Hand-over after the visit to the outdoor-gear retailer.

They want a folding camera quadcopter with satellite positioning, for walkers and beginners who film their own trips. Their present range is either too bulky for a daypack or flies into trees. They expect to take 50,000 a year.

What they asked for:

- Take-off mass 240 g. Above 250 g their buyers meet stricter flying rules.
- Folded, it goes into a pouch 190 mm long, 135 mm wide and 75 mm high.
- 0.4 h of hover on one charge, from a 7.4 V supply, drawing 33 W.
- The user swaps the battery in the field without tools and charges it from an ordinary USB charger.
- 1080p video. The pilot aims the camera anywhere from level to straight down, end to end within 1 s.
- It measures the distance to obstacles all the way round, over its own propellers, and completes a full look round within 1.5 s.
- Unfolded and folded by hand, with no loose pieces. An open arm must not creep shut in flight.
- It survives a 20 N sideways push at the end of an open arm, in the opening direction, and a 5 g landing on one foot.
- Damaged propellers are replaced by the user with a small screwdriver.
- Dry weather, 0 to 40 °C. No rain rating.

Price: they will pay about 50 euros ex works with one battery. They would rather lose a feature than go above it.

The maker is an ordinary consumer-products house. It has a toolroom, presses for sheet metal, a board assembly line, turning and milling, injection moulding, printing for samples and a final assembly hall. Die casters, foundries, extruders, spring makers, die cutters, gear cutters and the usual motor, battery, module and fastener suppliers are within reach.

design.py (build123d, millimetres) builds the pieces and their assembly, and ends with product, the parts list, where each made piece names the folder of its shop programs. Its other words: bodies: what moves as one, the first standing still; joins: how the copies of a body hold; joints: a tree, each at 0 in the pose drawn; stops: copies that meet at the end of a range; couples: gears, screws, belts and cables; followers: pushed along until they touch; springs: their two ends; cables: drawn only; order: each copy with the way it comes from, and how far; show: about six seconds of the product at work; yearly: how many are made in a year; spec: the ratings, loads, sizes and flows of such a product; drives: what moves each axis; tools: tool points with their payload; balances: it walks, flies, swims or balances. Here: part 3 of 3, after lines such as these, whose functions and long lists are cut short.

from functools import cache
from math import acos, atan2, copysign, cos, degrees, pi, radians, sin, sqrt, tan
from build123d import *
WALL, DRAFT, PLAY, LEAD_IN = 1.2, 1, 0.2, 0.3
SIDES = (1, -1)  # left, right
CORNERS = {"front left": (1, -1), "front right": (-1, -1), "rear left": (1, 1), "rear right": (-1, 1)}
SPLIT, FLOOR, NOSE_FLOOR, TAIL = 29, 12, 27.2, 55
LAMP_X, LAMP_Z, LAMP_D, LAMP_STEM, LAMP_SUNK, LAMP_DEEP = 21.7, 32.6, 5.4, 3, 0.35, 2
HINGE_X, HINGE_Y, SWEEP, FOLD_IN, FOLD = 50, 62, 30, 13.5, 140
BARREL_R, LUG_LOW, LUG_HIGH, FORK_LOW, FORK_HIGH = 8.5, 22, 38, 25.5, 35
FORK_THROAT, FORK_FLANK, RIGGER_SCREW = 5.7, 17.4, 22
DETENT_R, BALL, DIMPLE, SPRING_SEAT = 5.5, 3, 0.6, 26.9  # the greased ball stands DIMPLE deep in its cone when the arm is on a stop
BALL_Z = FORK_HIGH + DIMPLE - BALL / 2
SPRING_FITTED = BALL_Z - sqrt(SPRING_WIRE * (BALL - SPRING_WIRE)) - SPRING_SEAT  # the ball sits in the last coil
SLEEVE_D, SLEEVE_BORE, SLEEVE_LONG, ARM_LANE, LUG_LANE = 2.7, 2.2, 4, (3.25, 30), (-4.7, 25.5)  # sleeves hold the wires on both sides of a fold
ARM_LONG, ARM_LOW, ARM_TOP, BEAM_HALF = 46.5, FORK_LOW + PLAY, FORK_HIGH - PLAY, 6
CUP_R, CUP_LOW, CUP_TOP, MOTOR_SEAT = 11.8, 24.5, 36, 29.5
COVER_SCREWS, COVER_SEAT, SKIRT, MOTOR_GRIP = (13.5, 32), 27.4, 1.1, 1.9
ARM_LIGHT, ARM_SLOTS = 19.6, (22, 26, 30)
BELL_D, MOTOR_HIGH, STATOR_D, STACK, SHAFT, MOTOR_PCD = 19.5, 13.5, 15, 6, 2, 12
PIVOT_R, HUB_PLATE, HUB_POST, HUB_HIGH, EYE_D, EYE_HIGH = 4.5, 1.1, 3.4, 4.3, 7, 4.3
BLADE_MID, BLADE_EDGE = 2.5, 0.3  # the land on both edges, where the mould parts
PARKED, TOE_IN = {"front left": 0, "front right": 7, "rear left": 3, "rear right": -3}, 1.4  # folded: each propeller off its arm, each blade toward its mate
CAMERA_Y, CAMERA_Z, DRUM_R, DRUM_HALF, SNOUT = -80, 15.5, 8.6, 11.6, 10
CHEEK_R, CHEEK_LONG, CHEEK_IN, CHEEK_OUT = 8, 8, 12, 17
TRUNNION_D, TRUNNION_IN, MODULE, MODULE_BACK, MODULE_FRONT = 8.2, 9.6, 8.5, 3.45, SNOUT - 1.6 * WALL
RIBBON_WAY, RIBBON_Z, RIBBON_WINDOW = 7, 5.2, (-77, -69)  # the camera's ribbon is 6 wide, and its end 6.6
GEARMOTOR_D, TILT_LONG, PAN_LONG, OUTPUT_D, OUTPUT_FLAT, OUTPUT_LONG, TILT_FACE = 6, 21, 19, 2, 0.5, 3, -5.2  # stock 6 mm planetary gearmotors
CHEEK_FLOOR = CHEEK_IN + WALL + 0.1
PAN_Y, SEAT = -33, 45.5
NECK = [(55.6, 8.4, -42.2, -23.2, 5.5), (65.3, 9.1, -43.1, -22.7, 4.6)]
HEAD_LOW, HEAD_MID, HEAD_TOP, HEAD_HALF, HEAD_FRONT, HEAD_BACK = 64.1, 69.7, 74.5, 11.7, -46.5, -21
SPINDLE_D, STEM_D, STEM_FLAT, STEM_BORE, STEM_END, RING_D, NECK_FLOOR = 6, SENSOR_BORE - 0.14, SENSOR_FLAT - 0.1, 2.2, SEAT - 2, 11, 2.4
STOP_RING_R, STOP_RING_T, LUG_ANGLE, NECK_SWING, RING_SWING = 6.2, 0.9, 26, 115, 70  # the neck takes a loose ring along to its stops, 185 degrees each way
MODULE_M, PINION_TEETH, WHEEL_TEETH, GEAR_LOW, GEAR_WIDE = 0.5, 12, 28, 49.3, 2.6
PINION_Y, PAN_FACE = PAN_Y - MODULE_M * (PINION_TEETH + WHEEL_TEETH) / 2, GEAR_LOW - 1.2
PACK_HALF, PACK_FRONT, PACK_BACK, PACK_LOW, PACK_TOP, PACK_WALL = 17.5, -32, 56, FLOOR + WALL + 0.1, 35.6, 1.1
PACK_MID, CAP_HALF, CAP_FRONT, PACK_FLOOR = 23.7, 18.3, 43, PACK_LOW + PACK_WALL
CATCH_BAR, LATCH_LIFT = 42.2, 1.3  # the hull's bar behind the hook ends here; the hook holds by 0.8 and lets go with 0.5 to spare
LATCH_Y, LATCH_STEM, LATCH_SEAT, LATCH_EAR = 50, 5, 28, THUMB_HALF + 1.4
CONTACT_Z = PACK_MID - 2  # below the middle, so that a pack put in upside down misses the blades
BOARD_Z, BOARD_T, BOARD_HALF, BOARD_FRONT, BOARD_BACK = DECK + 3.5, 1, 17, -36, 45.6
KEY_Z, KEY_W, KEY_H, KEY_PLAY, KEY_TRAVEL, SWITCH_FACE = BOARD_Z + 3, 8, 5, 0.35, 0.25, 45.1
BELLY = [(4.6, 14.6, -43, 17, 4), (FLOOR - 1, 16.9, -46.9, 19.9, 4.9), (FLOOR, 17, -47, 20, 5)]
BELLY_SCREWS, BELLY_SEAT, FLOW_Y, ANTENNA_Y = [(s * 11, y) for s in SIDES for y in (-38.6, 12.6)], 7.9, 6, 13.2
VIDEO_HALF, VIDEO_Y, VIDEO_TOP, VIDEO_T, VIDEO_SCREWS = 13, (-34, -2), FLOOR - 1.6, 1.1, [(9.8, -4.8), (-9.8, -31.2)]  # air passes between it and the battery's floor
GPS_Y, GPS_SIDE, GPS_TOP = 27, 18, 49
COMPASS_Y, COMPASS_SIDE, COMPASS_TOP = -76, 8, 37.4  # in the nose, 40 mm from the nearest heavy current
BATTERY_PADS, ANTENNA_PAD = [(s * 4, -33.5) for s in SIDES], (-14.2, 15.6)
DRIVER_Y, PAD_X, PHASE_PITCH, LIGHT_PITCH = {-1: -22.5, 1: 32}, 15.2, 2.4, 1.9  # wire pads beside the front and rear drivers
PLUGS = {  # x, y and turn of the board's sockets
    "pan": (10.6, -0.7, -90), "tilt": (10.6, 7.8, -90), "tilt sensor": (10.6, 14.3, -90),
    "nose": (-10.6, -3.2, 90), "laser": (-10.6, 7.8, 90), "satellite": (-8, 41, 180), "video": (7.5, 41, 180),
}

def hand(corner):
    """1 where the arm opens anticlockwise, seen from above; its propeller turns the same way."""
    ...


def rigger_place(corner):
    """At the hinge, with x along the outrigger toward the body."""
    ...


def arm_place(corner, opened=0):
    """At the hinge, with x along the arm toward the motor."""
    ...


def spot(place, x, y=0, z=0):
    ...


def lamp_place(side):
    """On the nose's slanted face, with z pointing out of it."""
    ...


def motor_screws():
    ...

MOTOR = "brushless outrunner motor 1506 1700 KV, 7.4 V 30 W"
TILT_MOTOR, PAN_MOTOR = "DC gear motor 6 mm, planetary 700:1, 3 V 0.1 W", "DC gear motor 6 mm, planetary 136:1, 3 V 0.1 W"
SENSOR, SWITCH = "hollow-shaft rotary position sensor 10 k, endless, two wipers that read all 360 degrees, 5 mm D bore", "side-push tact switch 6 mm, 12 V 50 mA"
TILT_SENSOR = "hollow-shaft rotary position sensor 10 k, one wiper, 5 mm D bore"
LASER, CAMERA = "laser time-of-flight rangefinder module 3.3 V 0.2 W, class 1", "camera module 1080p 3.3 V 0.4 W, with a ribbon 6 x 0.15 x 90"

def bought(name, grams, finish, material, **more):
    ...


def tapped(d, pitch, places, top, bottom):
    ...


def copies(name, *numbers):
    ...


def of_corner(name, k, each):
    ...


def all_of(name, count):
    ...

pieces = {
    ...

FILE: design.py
    "Battery board": bought("2S battery module 20 A: fuse, HY2120 protection chip, IP2326 balancing USB charger chip, thermistor, keyed blade receptacle with a 0.6 lead-in", 2.5, "green plastic", "FR4"),
    "Cell": bought("lithium polymer pouch cell 843270, 3.7 V 2200 mAh 10 C, protected by the pack's module", 35, "aluminium", "lithium polymer"),
    "Foot pad": {"bought": "FOOT 5x1"},
    "Detent ball": {"bought": "BALL 3"},
    "Clutch ring": {"bought": "ORING 2.5x1.5"},
    "Grommet": bought("silicone damping grommet 3.8 x 1.2", 0.06, "grey rubber", "silicone"),
    "Eyelet": bought("brass grommet eyelet 2.5 x 3.6, flange 5", 0.1, "brass", "brass"),
    "Wire sleeve": bought("heat-shrink cable sleeve 2.2 x 4, adhesive-lined", 0.01, "black rubber", "rubber"),
    "Retaining ring": bought("push-on retaining ring for a 5 mm shaft", 0.15, "steel", "spring steel"),
    "Motor stator": bought(MOTOR, 3.8, "steel", "steel", threads=tapped(2, 0.4, [(x - ARM_LONG, y) for x, y in motor_screws()], 0, 2.2)),
    "Motor winding": bought(MOTOR, 1.6, "copper", "copper"),
    "Motor bearing": bought(MOTOR, 0.2, "steel", "bearing steel 100Cr6"),
    "Motor bell": bought(MOTOR, 4.2, "aluminium", "aluminium", threads=tapped(1.6, 0.35, [(0, s * PIVOT_R) for s in SIDES], MOTOR_HIGH, MOTOR_HIGH - 1.8)),
    "Camera module": bought(CAMERA, 1, "black plastic", "PC"),
    "Camera lens": bought(CAMERA, 0.05, "#123f57 plastic", "glass"),
    "Tilt motor": bought(TILT_MOTOR, 1.3, "steel", "steel"),
    "Tilt motor shaft": bought(TILT_MOTOR, 0.1, "steel", "steel"),
    "Pan motor": bought(PAN_MOTOR, 1.2, "steel", "steel"),
    "Pan motor shaft": bought(PAN_MOTOR, 0.1, "steel", "steel"),
    "Pan sensor": bought(SENSOR, 0.3, "black plastic", "PA6"),
    "Pan sensor rotor": bought(SENSOR, 0.06, "white plastic", "PA6"),
    "Tilt sensor": bought(TILT_SENSOR, 0.3, "black plastic", "PA6"),
    "Tilt sensor rotor": bought(TILT_SENSOR, 0.06, "white plastic", "PA6"),
    "Rangefinder": bought(LASER, 1.5, "#5c5e63 plastic", "FR4"),
    "Rangefinder lens": bought(LASER, 0.02, "#0c0c10 plastic", "acrylic"),
    "Blade screw": bought("wafer-head screw M1.6x6, head 4.5, thread-locked", 0.18, "steel", "steel", threads=[{"male": True, "d": 1.6, "pitch": 0.35, "from": [0, 0, 0], "to": [0, 0, -6]}]),
    "Motor screw": {"bought": "ISO7045 M2x4"},  # with a thread-locking patch, which the standard name leaves out
    "Pivot screw": {"bought": "TAPPING 2x8"},
    "Yoke screw": {"bought": "TAPPING 1.7x8"},
    **{f"{place} screw": {"bought": "TAPPING 1.7x6"} for place in ("Camera", "Turret", "Shell")},
    **{f"{place} screw": {"bought": "TAPPING 1.7x5"} for place in ("Cover", "Head", "Plate", "Deck", "Socket", "Belly")},
    **{f"{place} screw": {"bought": "TAPPING 1.7x4.5"} for place in ("Board", "Video")},
}

UP, BELOW, AHEAD, AFT, LEFT, RIGHT = [0, 0, 1], [0, 0, -1], [0, -1, 0], [0, 1, 0], [1, 0, 0], [-1, 0, 0]
BOARD_TOP, SPREAD = BOARD_Z + BOARD_T, 90 + TOE_IN


def put(what, way=None, travel=30, **more):
    return {"put": what if isinstance(what, list) else [what], **({"from": way, "travel": travel} if way else {}), **more}


def group(name, *steps):
    return {"group": name, "steps": list(steps)}


def wire(d, colour, *points):
    """points: (body, place, direction)"""
    return {"d": d, "finish": f"{colour} plastic", "through": [[body, [round(v, 2) for v in at], [round(v, 3) for v in Vector(*way).normalized()]] for body, at, way in points]}


def fixed(*points):
    return [("frame", at, way) for at, way in points]


def abreast(points, side, lift=0):
    """The same way, moved to its left and upward."""
    out = []
    for body, at, way in points:
        left = Vector(-way[1], way[0]).normalized()
        out.append((body, Vector(*at) + left * side + Vector(*way).normalized().cross(left) * lift, way))
    return out


def pair_of_leads(points, plug, way, pins, d=0.5):
    """Red and black, to two pins of a plug, given by their distance from its middle."""
    return [wire(d, colour, *abreast(points, side * (d / 2 + 0.02)), *into_plug(plug, way, pin)) for colour, side, pin in zip(("red", "black"), SIDES, pins)]


def phase_pads(corner):
    sx, sy = CORNERS[corner]
    return [(sx * PAD_X, DRIVER_Y[sy] + k * PHASE_PITCH) for k in (-1, 0, 1)]


def light_pads(corner):
    sx, sy = CORNERS[corner]
    return [(sx * PAD_X, DRIVER_Y[sy] - sy * (2 * PHASE_PITCH + k * LIGHT_PITCH)) for k in range(2)]

def arm_wires(corner):
    """Three phases and the light's two leads: along the beam into the barrel, down in a U that rolls round the pivot's hub as the arm turns,
    back along the lower lug's floor, along the outrigger and up beside the battery to the board. The U keeps ahead of the spring's pocket, and no slack is shed."""
    (sx, sy), h, limb = CORNERS[corner], hand(corner), f"{corner} arm"

    def on(body, place, x, y, z, dx, dy, dz):
        return body, spot(place, x, h * y, z), tuple(spot(place, dx, h * dy, dz) - spot(place, 0))

    in_arm = lambda *v: on(limb, arm_place(corner), *v)
    in_lug = lambda *v: on("frame", rigger_place(corner), *v)
    ring = lambda a, z, way, dz=0, r=DETENT_R: (r * cos(radians(a)), r * sin(radians(a)), z, -way * sin(radians(a)), way * cos(radians(a)), dz)
    high, low, ends = ARM_LANE[1], LUG_LOW + WALL + 0.9, [s * (SLEEVE_LONG / 2 + 0.3) for s in SIDES]
    bend = 35 + FOLD / 2
    upper = [*[in_arm(COVER_SCREWS[0] + end, *ARM_LANE, -1, 0, 0) for end in ends], in_arm(6.2, 3.4, high, -1, 0.2, 0), in_arm(*ring(70, high, 1)), in_arm(*ring(bend, high, 1)),
             in_arm(*ring(bend + degrees((high - low) / 2 / DETENT_R), (high + low) / 2, 0.02, -1))]
    lower = [in_arm(*ring(bend, low, -1)), in_arm(*ring(40, low, -1, r=6.2)), in_lug(*ring(75, low, -1, r=6.2)), in_lug(6.4, 3.8, low, 1, -0.7, 0), in_lug(13, -2, low + 0.4, 1, -0.8, 0.1),
             *[in_lug(RIGGER_SCREW - end, *LUG_LANE, 1, 0, 0) for end in ends]]
    if sy < 0:
        lower += fixed(((sx * 20.5, -49.5, 28.5), (-sx * 0.45, 0.8, 0.45)), ((sx * 19.6, -39, 36.6), (0, 0.8, 0.6)), ((sx * 18.6, -30, 40.8), (-sx * 0.15, 1, 0.3)))
    else:
        lower += fixed(((sx * 21.5, 49.3, 28), (-sx * 0.3, -0.7, 0.6)), ((sx * 20.2, 44.5, 35), (-sx * 0.1, -0.5, 0.8)), ((sx * 19.2, 39.5, 41.2), (-sx * 0.1, -1, 0.4)))
    way = lambda start, side, lift: abreast(start + upper, side, lift) + abreast(lower, -side, -lift)
    landing = lambda x, y: fixed(((x, y, BOARD_TOP), (-sx * 0.7, -sy * 0.6, -0.7)))
    wires = []
    for colour, (side, lift), (x, y) in zip(("red", "black", "white"), ((-0.42, -0.3), (0.42, -0.3), (0, 0.42)), phase_pads(corner)):
        start = [in_arm(ARM_LONG - 8.3, 1.9, MOTOR_SEAT + 1.1, -1, 0.25, 0), in_arm(COVER_SCREWS[1], *ARM_LANE, -1, 0, 0)]
        wires.append(wire(0.8, colour, *way(start, side, lift), *landing(x, y)))
    for colour, side, (x, y) in zip(("yellow", "blue"), (-0.68, 0.68), light_pads(corner)):
        start = [in_arm(ARM_LIGHT + 0.4, 1, ARM_LOW - LAMP_SUNK + LAMP_DEEP + 1.6, -0.6, 0.5, 0.6)]
        over = fixed(((sx * 17.4, y + sy * 4, BOARD_TOP + 1.6), (-sx * 0.1, -sy, 0)))
        wires.append(wire(0.5, colour, *way(start, side, 0.45), *over, *landing(x, y)))
    return wires


def out_of_cheek(side):
    """From a cheek's hollow up through the nose's floor, and aft over the board's front edge."""
    y, z = CAMERA_Y + DRUM_R + 2.4, CAMERA_Z + 2.4
    return fixed(((side * (CHEEK_IN + 0.5), y, z), (-side, 0.15, 0.15)), ((side * 10, y - 0.4, z + 3.5), (-side * 0.05, -0.2, 1)),
                 ((side * 10.2, -71, NOSE_FLOOR + 0.6), (0, 0.1, 1)), ((side * 10, -66, 31.5), (0, 1, 0.1)), ((side * 9.5, -46, 38), (0, 1, 0.4)), ((side * 9, -34, 42.6), (0, 1, 0.1)))


def into_plug(name, way, pin=0):
    """Along that way, over an arch and down into a socket, at that distance from its middle."""
    (x, y, turn), r = PLUGS[name], 2.8
    foot = Vector(x, y + pin, BOARD_TOP) if turn % 180 else Vector(x + pin, y, BOARD_TOP)
    return fixed((foot + Vector(0, 0, 4.9 + r) - Vector(*way) * r, way), (foot + Vector(0, 0, 4.9), BELOW), (foot, BELOW))


def service_loop(side, z):
    """Spare length on a lead from the top shell: aft between the sockets, and back over them."""
    return fixed(((side * 2.4, -9, 43), AFT), ((side * 2.2, 8.6, z), (0, 1, 0.15)), ((side * 5.6, 12.2, (z + 48.4) / 2), (side, 0, 0.35)), ((side * 9, 8.6, 48), (side * 0.2, -1, 0.05)))


def nose_wires(side):
    """A light's leads join the compass's on the right, and share its plug."""
    behind = lamp_place(side)
    start = spot(behind, -0.6, 0, -LAMP_DEEP - 1.6), tuple(spot(behind, 0, 0, -1) - spot(behind, 0))
    way = fixed(start, ((side * 13, -69, 35.5), (-side * 0.6, 1, 0.2)), ((-7.4 + 0.6 * side, -50, 40.4), (-0.1, 1, 0.1)), ((-5 + 0.6 * side, -24, 42.3), (0.15, 1, 0)))
    loop = abreast(service_loop(-1, 45), -0.6 * side, -0.5)
    return pair_of_leads(way + loop, "nose", AHEAD, (2.5 + side, 1.5 + side))


bodies, joints, joins, stops, followers, springs, drives, cables, arm_groups, propellers = {"frame": ["Hull-1"]}, [], [], [], [], [], [], [], [], []
for k, corner in enumerate(CORNERS):
    n, h, at_arm = k + 1, hand(corner), arm_place(corner)
    limb, rotor, fold, opened = f"{corner} arm", f"{corner} rotor", f"{corner} fold", {f"{corner} fold": FOLD}
    blades = of_corner("Blade CCW" if h > 0 else "Blade CW", k // 2, 2)
    motor = [f"Motor stator-{n}", f"Motor winding-{n}", *of_corner("Motor bearing", k, 2)]
    cover = [f"Arm cover-{n}", f"Light lens-{n + 2}", f"Light-{n + 2}", f"Foot pad-{n}"]
    ball_at, at_rotor = spot(at_arm, -DETENT_R, 0, BALL_Z), at_arm * Pos(ARM_LONG, 0, MOTOR_SEAT + MOTOR_HIGH) * Rot(0, 0, 180 + PARKED[corner])
    bodies[limb] = [f"Arm-{n}", f"Detent spring-{n}", f"Wire sleeve-{n}", *motor, *cover, *of_corner("Motor screw", k, 3), *of_corner("Cover screw", k, 2)]
    bodies[f"{corner} ball"] = [f"Detent ball-{n}"]
    bodies[rotor] = [f"Motor bell-{n}", f"Propeller hub-{n}", *of_corner("Blade screw", k, 2)]
    joints += [
        {"name": fold, "type": "hinge", "on": "frame", "moves": limb, "at": spot(at_arm, 0, 0, SPLIT), "axis": [0, 0, h], "range": [0, FOLD], "holds_by": [f"Detent ball-{n}", "Top shell-1"]},
        {"name": f"{corner} detent", "type": "slide", "on": limb, "moves": f"{corner} ball", "at": ball_at, "axis": UP, "range": [-DIMPLE - 0.1, 0]},
        {"name": rotor, "type": "hinge", "on": limb, "moves": rotor, "at": at_rotor.position, "axis": [0, 0, h], "after": opened},
    ]
    for j, (s, copy) in enumerate(zip(SIDES, blades), 1):
        bodies[f"{corner} blade {j}"] = [copy]
        joints.append({"name": f"{corner} blade {j}", "type": "hinge", "on": rotor, "moves": f"{corner} blade {j}", "at": spot(at_rotor, 0, s * PIVOT_R, BLADE_MID), "axis": [0, 0, s],
                       "range": [0, 2 * SPREAD], "after": opened, "holds_by": "load"})  # the load is its own spin; at rest it swings freely
    joins += [[cover[1], cover[0], "glue"], [cover[2], cover[1], "glue"], [cover[3], cover[0], "glue"], [f"Wire sleeve-{n}", f"Arm-{n}", "glue"], [f"Wire sleeve-{n + 4}", "Hull-1", "glue"]]
    stops += [{"joint": fold, "at": a, "between": [f"Arm-{n}", "Top shell-1"]} for a in (0, FOLD)]
    followers.append({"joint": f"{corner} detent", "between": [f"Detent ball-{n}", "Top shell-1"], "toward": 1})
    springs.append({"copy": f"Detent spring-{n}", "from": [limb, spot(at_arm, -DETENT_R, 0, SPRING_SEAT)], "to": [f"{corner} ball", spot(at_arm, -DETENT_R, 0, SPRING_SEAT + SPRING_FITTED)]})
    drives.append({"joint": rotor, "by": [f"Motor stator-{n}", f"Motor bell-{n}"], "rated": 0.012, "peak": 0.022, "speed": 12600 * 6})  # 5.6 mN m an amp; the speed is without load
    cables += arm_wires(corner)
    arm_groups += [
        group(f"{corner} cover", put(cover[0]), put(cover[1], BELOW, 30), put(cover[2], UP, 8), put(cover[3], BELOW, 5)),
        group(limb, put(f"Arm-{n}"), put([*motor, f"Motor bell-{n}"], UP, 15), put(of_corner("Motor screw", k, 3), BELOW, 12), put(f"Wire sleeve-{n}", BELOW, 10),
              put(f"@{corner} cover", BELOW, 10), put(of_corner("Cover screw", k, 2), BELOW, 30), put(f"Detent spring-{n}", UP, 12), put(f"Detent ball-{n}", UP, 8)),
    ]
    propellers += [put(f"Propeller hub-{n}", UP, 10), *[put(copy, UP, 12) for copy in blades[::h]], put(of_corner("Blade screw", k, 2), UP, 12)]

bodies |= {
    "camera": ["Camera front-1", "Camera back-1", "Camera bezel-1", "Camera module-1", "Camera lens-1", "Tilt motor shaft-1", "Clutch hub-1", "Clutch ring-1", "Tilt axle-1",
               "Tilt sensor rotor-1", *all_of("Camera screw", 2)],
    "turret": ["Turret neck-1", "Turret head-1", "Rangefinder-1", *all_of("Rangefinder lens", 2), "Head screw-1", "Pan wheel-1", "Pan sensor rotor-1", "Retaining ring-1"],
    "pan pinion": ["Pan pinion-1", "Pan motor shaft-1"],
    "stop ring": ["Stop ring-1"],
    "battery": ["Battery base-1", "Battery lid-1", "Battery board-1", "Cell guard-1", "Latch spring-1", *all_of("Cell pad", 2), *all_of("Cell", 2)],
    "latch": ["Battery latch-1"],
    "power key": ["Power key-1", "Switch stem-1"],
}
joints += [
    {"name": "camera tilt", "type": "hinge", "on": "frame", "moves": "camera", "at": [0, CAMERA_Y, CAMERA_Z], "axis": LEFT, "range": [0, 90]},
    {"name": "turret pan", "type": "hinge", "on": "frame", "moves": "turret", "at": [0, PAN_Y, NECK[0][0]], "axis": UP, "range": [-180, 180]},
    {"name": "stop ring", "type": "hinge", "on": "frame", "moves": "stop ring", "at": [0, PAN_Y, NECK[0][0]], "axis": UP, "range": [-RING_SWING, RING_SWING]},
    {"name": "pan pinion", "type": "hinge", "on": "frame", "moves": "pan pinion", "at": [0, PINION_Y, GEAR_LOW], "axis": UP},
    {"name": "battery", "type": "slide", "on": "frame", "moves": "battery", "at": [0, PACK_BACK, PACK_MID], "axis": AFT, "range": [0, PACK_BACK - PACK_FRONT],
     "comes_out": True, "after": {"latch": LATCH_LIFT}},
    {"name": "latch", "type": "slide", "on": "battery", "moves": "latch", "at": [0, LATCH_Y, PACK_LOW], "axis": UP, "range": [0, LATCH_LIFT]},
    {"name": "power key", "type": "slide", "on": "frame", "moves": "power key", "at": [0, SWITCH_FACE, KEY_Z], "axis": AHEAD, "range": [0, KEY_TRAVEL]},
]
stops += [{"joint": "camera tilt", "at": a, "between": ["Camera back-1", other]} for a, other in ((0, "Camera yoke-1"), (90, "Hull-1"))]
stops += [{"joint": "stop ring", "at": s * RING_SWING, "between": ["Stop ring-1", "Turret base-1"]} for s in SIDES]
stops += [{"joint": "latch", "at": at, "between": ["Battery latch-1", half]} for at, half in ((0, "Battery base-1"), (LATCH_LIFT, "Battery lid-1"))]
followers.append({"joint": "stop ring", "between": ["Stop ring-1", "Turret neck-1"], "pushed": True})
springs.append({"copy": "Latch spring-1", "from": ["battery", [0, LATCH_Y, PACK_TOP - PACK_WALL]], "to": ["latch", [0, LATCH_Y, LATCH_SEAT]]})
drives += [
    {"joint": "camera tilt", "by": ["Tilt motor-1", "Tilt motor shaft-1"], "rated": 0.01, "peak": 0.015, "speed": 120},  # the clutch slips before the gearbox's limit of 0.02
    {"joint": "turret pan", "by": ["Pan motor-1", "Pan motor shaft-1"], "rated": 0.01, "peak": 0.02, "speed": 300},
]
joins += [
    *[[f"Light lens-{n}", "Top shell-1", "glue"] for n in (1, 2)], *[[f"Light-{n}", f"Light lens-{n}", "glue"] for n in (1, 2)],
    *[[f"Cheek cap-{n}", "Camera yoke-1", "glue"] for n in (1, 2)], *[[f"Cell-{n}", "Battery board-1", "solder"] for n in (1, 2)],
    ["Power switch-1", "Main board-1", "solder"], ["Power key-1", "Switch stem-1", "press"],
    *[[f"{name}-1", "Top shell-1", "glue"] for name in ("Satellite module", "Compass")], *[[f"{name}-1", "Belly cover-1", "glue"] for name in ("Flow camera", "Video antenna")],
    ["Thermal pad-1", "Heat spreader-1", "glue"], ["Battery lid-1", "Battery base-1", "weld"],
    ["Cell pad-1", "Battery base-1", "glue"], ["Cell guard-1", "Cell pad-1", "glue"], ["Cell-1", "Cell guard-1", "glue"], ["Cell-2", "Cell-1", "glue"], ["Cell pad-2", "Cell-2", "glue"],
    ["Camera bezel-1", "Camera front-1", "glue"], ["Tilt motor-1", "Camera yoke-1", "glue"], ["Tilt sensor-1", "Camera yoke-1", "glue"],
    ["Pan motor-1", "Gear plate-1", "glue"], ["Pan sensor-1", "Gear plate-1", "glue"],
    ["Pan pinion-1", "Pan motor shaft-1", "press"], ["Pan wheel-1", "Turret neck-1", "press"], ["Retaining ring-1", "Turret neck-1", "press"],
    ["Clutch hub-1", "Tilt motor shaft-1", "press"], ["Clutch ring-1", "Clutch hub-1", "press"], ["Clutch ring-1", "Tilt axle-1", "press"],
]

video_way = fixed(((5, VIDEO_Y[0], VIDEO_TOP - 2), AHEAD), ((5, -41, FLOOR), (0, -0.5, 1)), ((7, -45, 16.5), (0.8, -0.5, 0.7)), ((15, -48, 21), (0.4, -0.2, 1)), ((12, -46, 28), (-0.8, 0.2, 0.6)),
                  ((6.8, -39.5, 38), (-0.1, 0.5, 1)), ((6.6, -32, 42.8), AFT), ((6.4, -8, 42.8), AFT), ((6.4, 14, 42.8), (0.1, 1, 0)), ((11.8, 26, 43.4), (0.15, 1, 0.1)), ((12, 34, 46), (-0.2, 1, 0.5)))

# Rails. Battery: two cells, 7.4 V (8.4 full), 4.5 A in hover, 9 A at full thrust, 17 A for a moment; fused in the pack; pulling the pack cuts everything.
# 3.3 V, 0.6 A: step-down converter on the main board. The power key starts it, the processor holds it on, and lets go at a long press or a low battery; off, the craft draws under 0.02 mA.
# Rotors: one sensorless speed controller each on the main board (six transistors, 20 A peak), 2.2 A at full thrust and 4 A while speeding up,
#   three fine-stranded AWG 26 leads through the fold; a controller that loses the back voltage of a held rotor stops, and one line from the processor opens all four bridges.
# Tilt and pan motors: a DRV8837 bridge each on 3.3 V, by the "tilt" and "pan" plugs. Their position sensors: 3.3 V, to the processor's converters by the "tilt sensor" and "pan" plugs.
# Rangefinder: four loose, fine-stranded AWG 32 cores through the hollow spindle to the "laser" plug, on a bus of their own and behind a 0.2 A resettable fuse.
# Satellite receiver: four cores to the "satellite" plug. Compass and nose lights: the "nose" plug. Lights: 3.3 V through a resistor each, switched by a transistor.
# Video board: a serial line and switched 7.4 V by the "video" plug; the processor turns it off if it gets hot on the ground. Both cameras reach it by ribbons.
# No two plugs have the same number of ways, so none fits another's socket: tilt 2, tilt sensor 3, video 4, satellite 5, laser 6, pan 7, nose 8.
# The top shell's leads are long enough to be plugged with the shell held 40 mm up, and the belly's with the cover held 25 mm down.
cables += [
    *[wire(1.6, colour, *fixed(((x, -35.5, CONTACT_Z + 3.5), UP), ((x, y, BOARD_Z), UP))) for colour, (x, y) in zip(("red", "black"), BATTERY_PADS)],
    *nose_wires(1), *nose_wires(-1),
    wire(1, "grey", *fixed(((0, COMPASS_Y + COMPASS_SIDE / 2, COMPASS_TOP - 0.6), AFT), ((-5.6, -56, 39.6), (-0.1, 1, 0.1)),
                           ((-5.6, -42, 41.4), (0, 1, 0.1)), ((-5, -24, 43.2), (0.15, 1, 0))),
         *abreast(service_loop(-1, 45), 0, 0.3), *into_plug("nose", AHEAD, -2)),
    *pair_of_leads([*fixed(((TILT_FACE + TILT_LONG, CAMERA_Y + 2, CAMERA_Z + 1), (0.4, 1, 0.1)), ((15.8, CAMERA_Y + 7, CAMERA_Z + 2), (-0.2, 1, 0.1))), *out_of_cheek(1),
                    *fixed(((5.4, -10, 43.2), (-0.15, 1, 0.05)), ((4, 3, 46.6), (0, 1, 0.3)))], "tilt", LEFT, (0.5, -0.5)),
    wire(0.8, "grey", *fixed(((-CHEEK_FLOOR - 2, CAMERA_Y + 6, CAMERA_Z + 2), AFT)), *out_of_cheek(-1),
         *fixed(((-6, -16, 42.4), (0.5, 1, 0)), ((0.4, -2, 42.8), (0.1, 1, 0)), ((1, 11, 44.4), (0.2, 1, 0.4))), *into_plug("tilt sensor", LEFT)),
    # The ribbon lies flat about the tilt axis, and its bow in the nose takes up the travel
    wire(0.15, "orange", ("camera", (0, CAMERA_Y - MODULE_BACK - 0.6, CAMERA_Z + MODULE / 2), (0, 0.7, 1)), ("camera", (0, CAMERA_Y, CAMERA_Z + RIBBON_Z), AFT),
         ("camera", (0, CAMERA_Y + 7.4, CAMERA_Z + RIBBON_Z), AFT),
         *fixed(((0, -70.6, NOSE_FLOOR), (0, -0.1, 1)), ((0, -65, 33.6), AFT), ((0, -57, 29.6), (0, 1, -0.3)), ((0, -46, 26.5), (0, 1, -0.4)), ((0, -41.5, 22.6), BELOW), ((0, -46, 20.4), AHEAD),
                ((0, -50, 18.4), BELOW), ((0, -45.5, 15.4), (0, 1, -0.3)), ((0, -41, FLOOR), (0, 0.6, -1)), ((0, VIDEO_Y[0], VIDEO_TOP - 2), AFT))),
    wire(0.15, "orange", *fixed(((0, FLOW_Y - 4, 8.6), AHEAD), ((0, VIDEO_Y[1], VIDEO_TOP - 0.6), AHEAD))),
    *pair_of_leads(video_way, "video", (-0.7, 0.7, 0), (-1.5, -0.5), 0.6),
    wire(0.6, "grey", *abreast(video_way, 0, -0.56), *into_plug("video", (-0.7, 0.7, 0), 1)),
    wire(1, "grey", ("turret", (0, HEAD_FRONT + 7, HEAD_MID - 1), AFT), ("turret", (0, PAN_Y, HEAD_LOW - 2), BELOW), ("turret", (0, PAN_Y, NECK[0][0]), BELOW),
         ("turret", (0, PAN_Y - 0.5, STEM_END + 0.6), BELOW),
         *fixed(((0, PAN_Y + 2.6, 41.1), AFT), ((-2.6, -19, 42), (0, 1, 0.05)), ((-0.6, -6, 43.4), (0.1, 1, 0.2)), ((0, 9, 47.4), (0, 1, 0.1)), ((-5.4, 14, 48.3), RIGHT)),
         *into_plug("laser", AHEAD, -1)),
    wire(0.8, "grey", *fixed(((0, PAN_Y + 6, SEAT + WALL + 0.8), (0, 1, -0.7)), ((0.6, PAN_Y + 8.4, SEAT - 0.4), (0.3, 0.4, -1)), ((3.6, -19, 42.6), (0.2, 1, 0))),
         *service_loop(1, 45), *into_plug("pan", AHEAD, 1.5)),
    *pair_of_leads([*fixed(((1.5, PINION_Y, PAN_FACE - PAN_LONG), (0.4, -0.2, -1)), ((6, PINION_Y - 1, 26.4), (1, 0.1, 0)), ((11, PINION_Y + 2, 36), (0.1, 0.4, 1)), ((10.9, -35, 42.4), (0, 1, 0.15)),
                           ((7.6, -16, 43.2), (-0.3, 1, 0)), ((4.6, -5, 43.8), (-0.1, 0.7, 0.6)))], "pan", LEFT, (-2, -3)),
    wire(1, "grey", *fixed(((0, GPS_Y - GPS_SIDE / 2 - 3, GPS_TOP - 2), AHEAD), ((1, 2, 47.6), AHEAD), ((-2.6, -2, 46), (-1, 0, -0.5)), ((-6.2, 2.4, 43.6), (-0.2, 1, -0.3)), ((-7, 13, 43), (-0.3, 1, 0)),
                           ((-12.4, 22, 44), AFT), ((-12.2, 34, 46), (0.2, 1, 0.5))), *into_plug("satellite", (0.7, 0.7, 0), 0.5)),
    wire(0.8, "black", *fixed(((*ANTENNA_PAD, BOARD_TOP), (-1, -0.3, 0.6)), ((-19.2, 11, 39.6), (-0.4, -1, -0.6)), ((-19.8, 2, 33), (0, -1, -0.2)), ((-19.8, -12, 32.4), AHEAD))),  # 2.4 GHz antenna
    wire(0.8, "black", *fixed(((6.5, VIDEO_Y[1], VIDEO_TOP - 0.6), (0, 1, -0.1)), ((6.6, 6, VIDEO_TOP - 1.4), (-0.1, 1, -0.2)),
                              ((5.5, ANTENNA_Y - 1, BELLY[0][0] + WALL + 0.6), (-0.2, 1, -0.4)))),  # to the 5 GHz antenna
]

rangefinder, tilt_motor, pan_motor = ["Rangefinder-1", *all_of("Rangefinder lens", 2)], ["Tilt motor-1", "Tilt motor shaft-1"], ["Pan motor-1", "Pan motor shaft-1"]
lamp_ways = [list(spot(lamp_place(s), 0, 0, 1) - spot(lamp_place(s), 0)) for s in SIDES]
# Leads are laid and plugged or soldered as their parts go in, and each sleeve is shrunk on its wires before it is seated. The rangefinder's crimped contacts (0.8 x 1.6)
# are threaded down the spindle, and clicked into their housing once the retaining ring is on; all other plugs pass their holes whole
# Grease holds each detent ball on its spring until the top shell, led by its tongues and the bosses' sockets, presses it home.
order = [
    *arm_groups,
    group("camera face", put("Camera front-1"), put(["Camera module-1", "Camera lens-1"], AFT, 15), put("Camera bezel-1", AHEAD, 5)),
    group("tilt drive", put(tilt_motor), put("Clutch hub-1", RIGHT, 6), put("Clutch ring-1", RIGHT, 6)),
    group("camera unit", put("Camera yoke-1"), put("Camera back-1", UP, 20, turn={"at": [0, CAMERA_Y, CAMERA_Z], "axis": LEFT, "angle": 90}), put("@tilt drive", LEFT, 30), put("Tilt axle-1", RIGHT, 15),
          put("@camera face", AHEAD, 15), put(all_of("Camera screw", 2), AFT, 30), put(["Tilt sensor-1", "Tilt sensor rotor-1"], RIGHT, 8), put("Cheek cap-1", LEFT, 5), put("Cheek cap-2", RIGHT, 5),
          put(all_of("Grommet", 4), BELOW, 12), put(all_of("Eyelet", 4), BELOW, 10)),
    group("turret top", put("Turret head-1"), put(rangefinder, path=[[0, 2, 0], [0, 0, -14]]), put("Turret neck-1", BELOW, 12), put("Head screw-1", BELOW, 30)),
    group("pan drive", put("Gear plate-1"), put(pan_motor, BELOW, 15), put("Pan pinion-1", UP, 6), put(["Pan sensor-1", "Pan sensor rotor-1"], UP, 8)),
    group("turret unit", put("Turret base-1"), put("Stop ring-1", UP, 5), put("@turret top", UP, 15), put("Pan wheel-1", BELOW, 10), put("@pan drive", BELOW, 12), put(all_of("Plate screw", 2), BELOW, 20),
          put("Retaining ring-1", BELOW, 10)),
    group("top", put("Top shell-1"), put("@turret unit", UP, 25), put(all_of("Turret screw", 3), BELOW, 25), put(["Satellite module-1", "Compass-1"], BELOW, 25),
          *[put(f"Light lens-{n}", way, 8) for n, way in enumerate(lamp_ways, 1)], *[put(f"Light-{n}", BELOW, 10) for n in (1, 2)]),
    group("belly", put("Belly cover-1"), put(["Flow camera-1", "Video antenna-1", "Heat spreader-1"], UP, 10), put("Thermal pad-1", UP, 10),
          put("Video board-1", UP, 10), put(all_of("Video screw", 2), UP, 10)),
    group("electronics", put("Main board-1"), put(["Power switch-1", "Switch stem-1"], UP, 8), put("Power key-1", AFT, 8)),
    group("cells", put("Cell-1"), put("Cell-2", UP, 10), put("Battery board-1", AHEAD, 10)),
    group("pack", put("Battery base-1"), put(["Battery latch-1", "Cell pad-1"], UP, 15), put(["Latch spring-1", "Cell guard-1"], UP, 15), put("@cells", UP, 15),
          put("Cell pad-2", UP, 5), put("Battery lid-1", UP, 22)),
    put("Hull-1"), put("@camera unit", BELOW, 25), put(all_of("Yoke screw", 4), BELOW, 15), put("@belly", BELOW, 25), put(all_of("Belly screw", 4), BELOW, 10),
    put("Battery socket-1", UP, 20), put(all_of("Socket screw", 2), UP, 25), put("Deck-1", UP, 10), put(all_of("Deck screw", 4), UP, 12),
    put("@electronics", UP, 10), put(all_of("Board screw", 6), UP, 10),
    put(copies("Wire sleeve", 5, 6, 7, 8), UP, 10), *[put(f"@{c} arm", UP, 45) for c in CORNERS], put("@top", UP, 40), put(all_of("Pivot screw", 4), BELOW, 30), put(all_of("Shell screw", 6), BELOW, 35),
    *propellers, put("@pack", AFT, 95),  # the hook's ramp rides over the hull's bar, and the spring drops it into its window
]

every = lambda joint, value: {f"{c} {joint}": value for c in CORNERS}
product = {
    "name": "Folding GPS camera quadcopter with laser turret",
    "yearly": 50000,
    "pieces": pieces,
    "bodies": bodies,
    "joins": joins,
    "joints": joints,
    "stops": stops,
    "followers": followers,
    "springs": springs,
    "couples": [{"follows": "pan pinion", "drive": "turret pan", "ratio": -WHEEL_TEETH / PINION_TEETH, "between": ["Pan pinion-1", "Pan wheel-1"]}],
    "drives": drives,
    "tools": [{"on": "Camera front-1", "at": [0, CAMERA_Y - SNOUT, CAMERA_Z], "payload_kg": 0.01}],
    "balances": True,  # it flies: 0.64 N a rotor in hover at 8,000 a minute, 1.18 N at full thrust
    "cables": cables,
    "order": order,
    "show": [
        {"move": every("fold", FOLD), "seconds": 1.5},
        {"light": True, "move": every("blade 1", SPREAD) | every("blade 2", SPREAD), "seconds": 0.7},
        {"move": every("rotor", 1080) | {"turret pan": 150, "camera tilt": 45}, "seconds": 1.3, "steady": True},
        {"move": every("rotor", 2520) | {"turret pan": -150, "camera tilt": 90}, "seconds": 1.5, "steady": True},
        {"move": every("rotor", 3600) | {"turret pan": 0, "camera tilt": 0}, "seconds": 1.2, "steady": True},
    ],
    "spec": {"grams": 240, "size": [None, None, 75], "volts": 7.4, "watts": 33, "run_hours": 0.4},
}
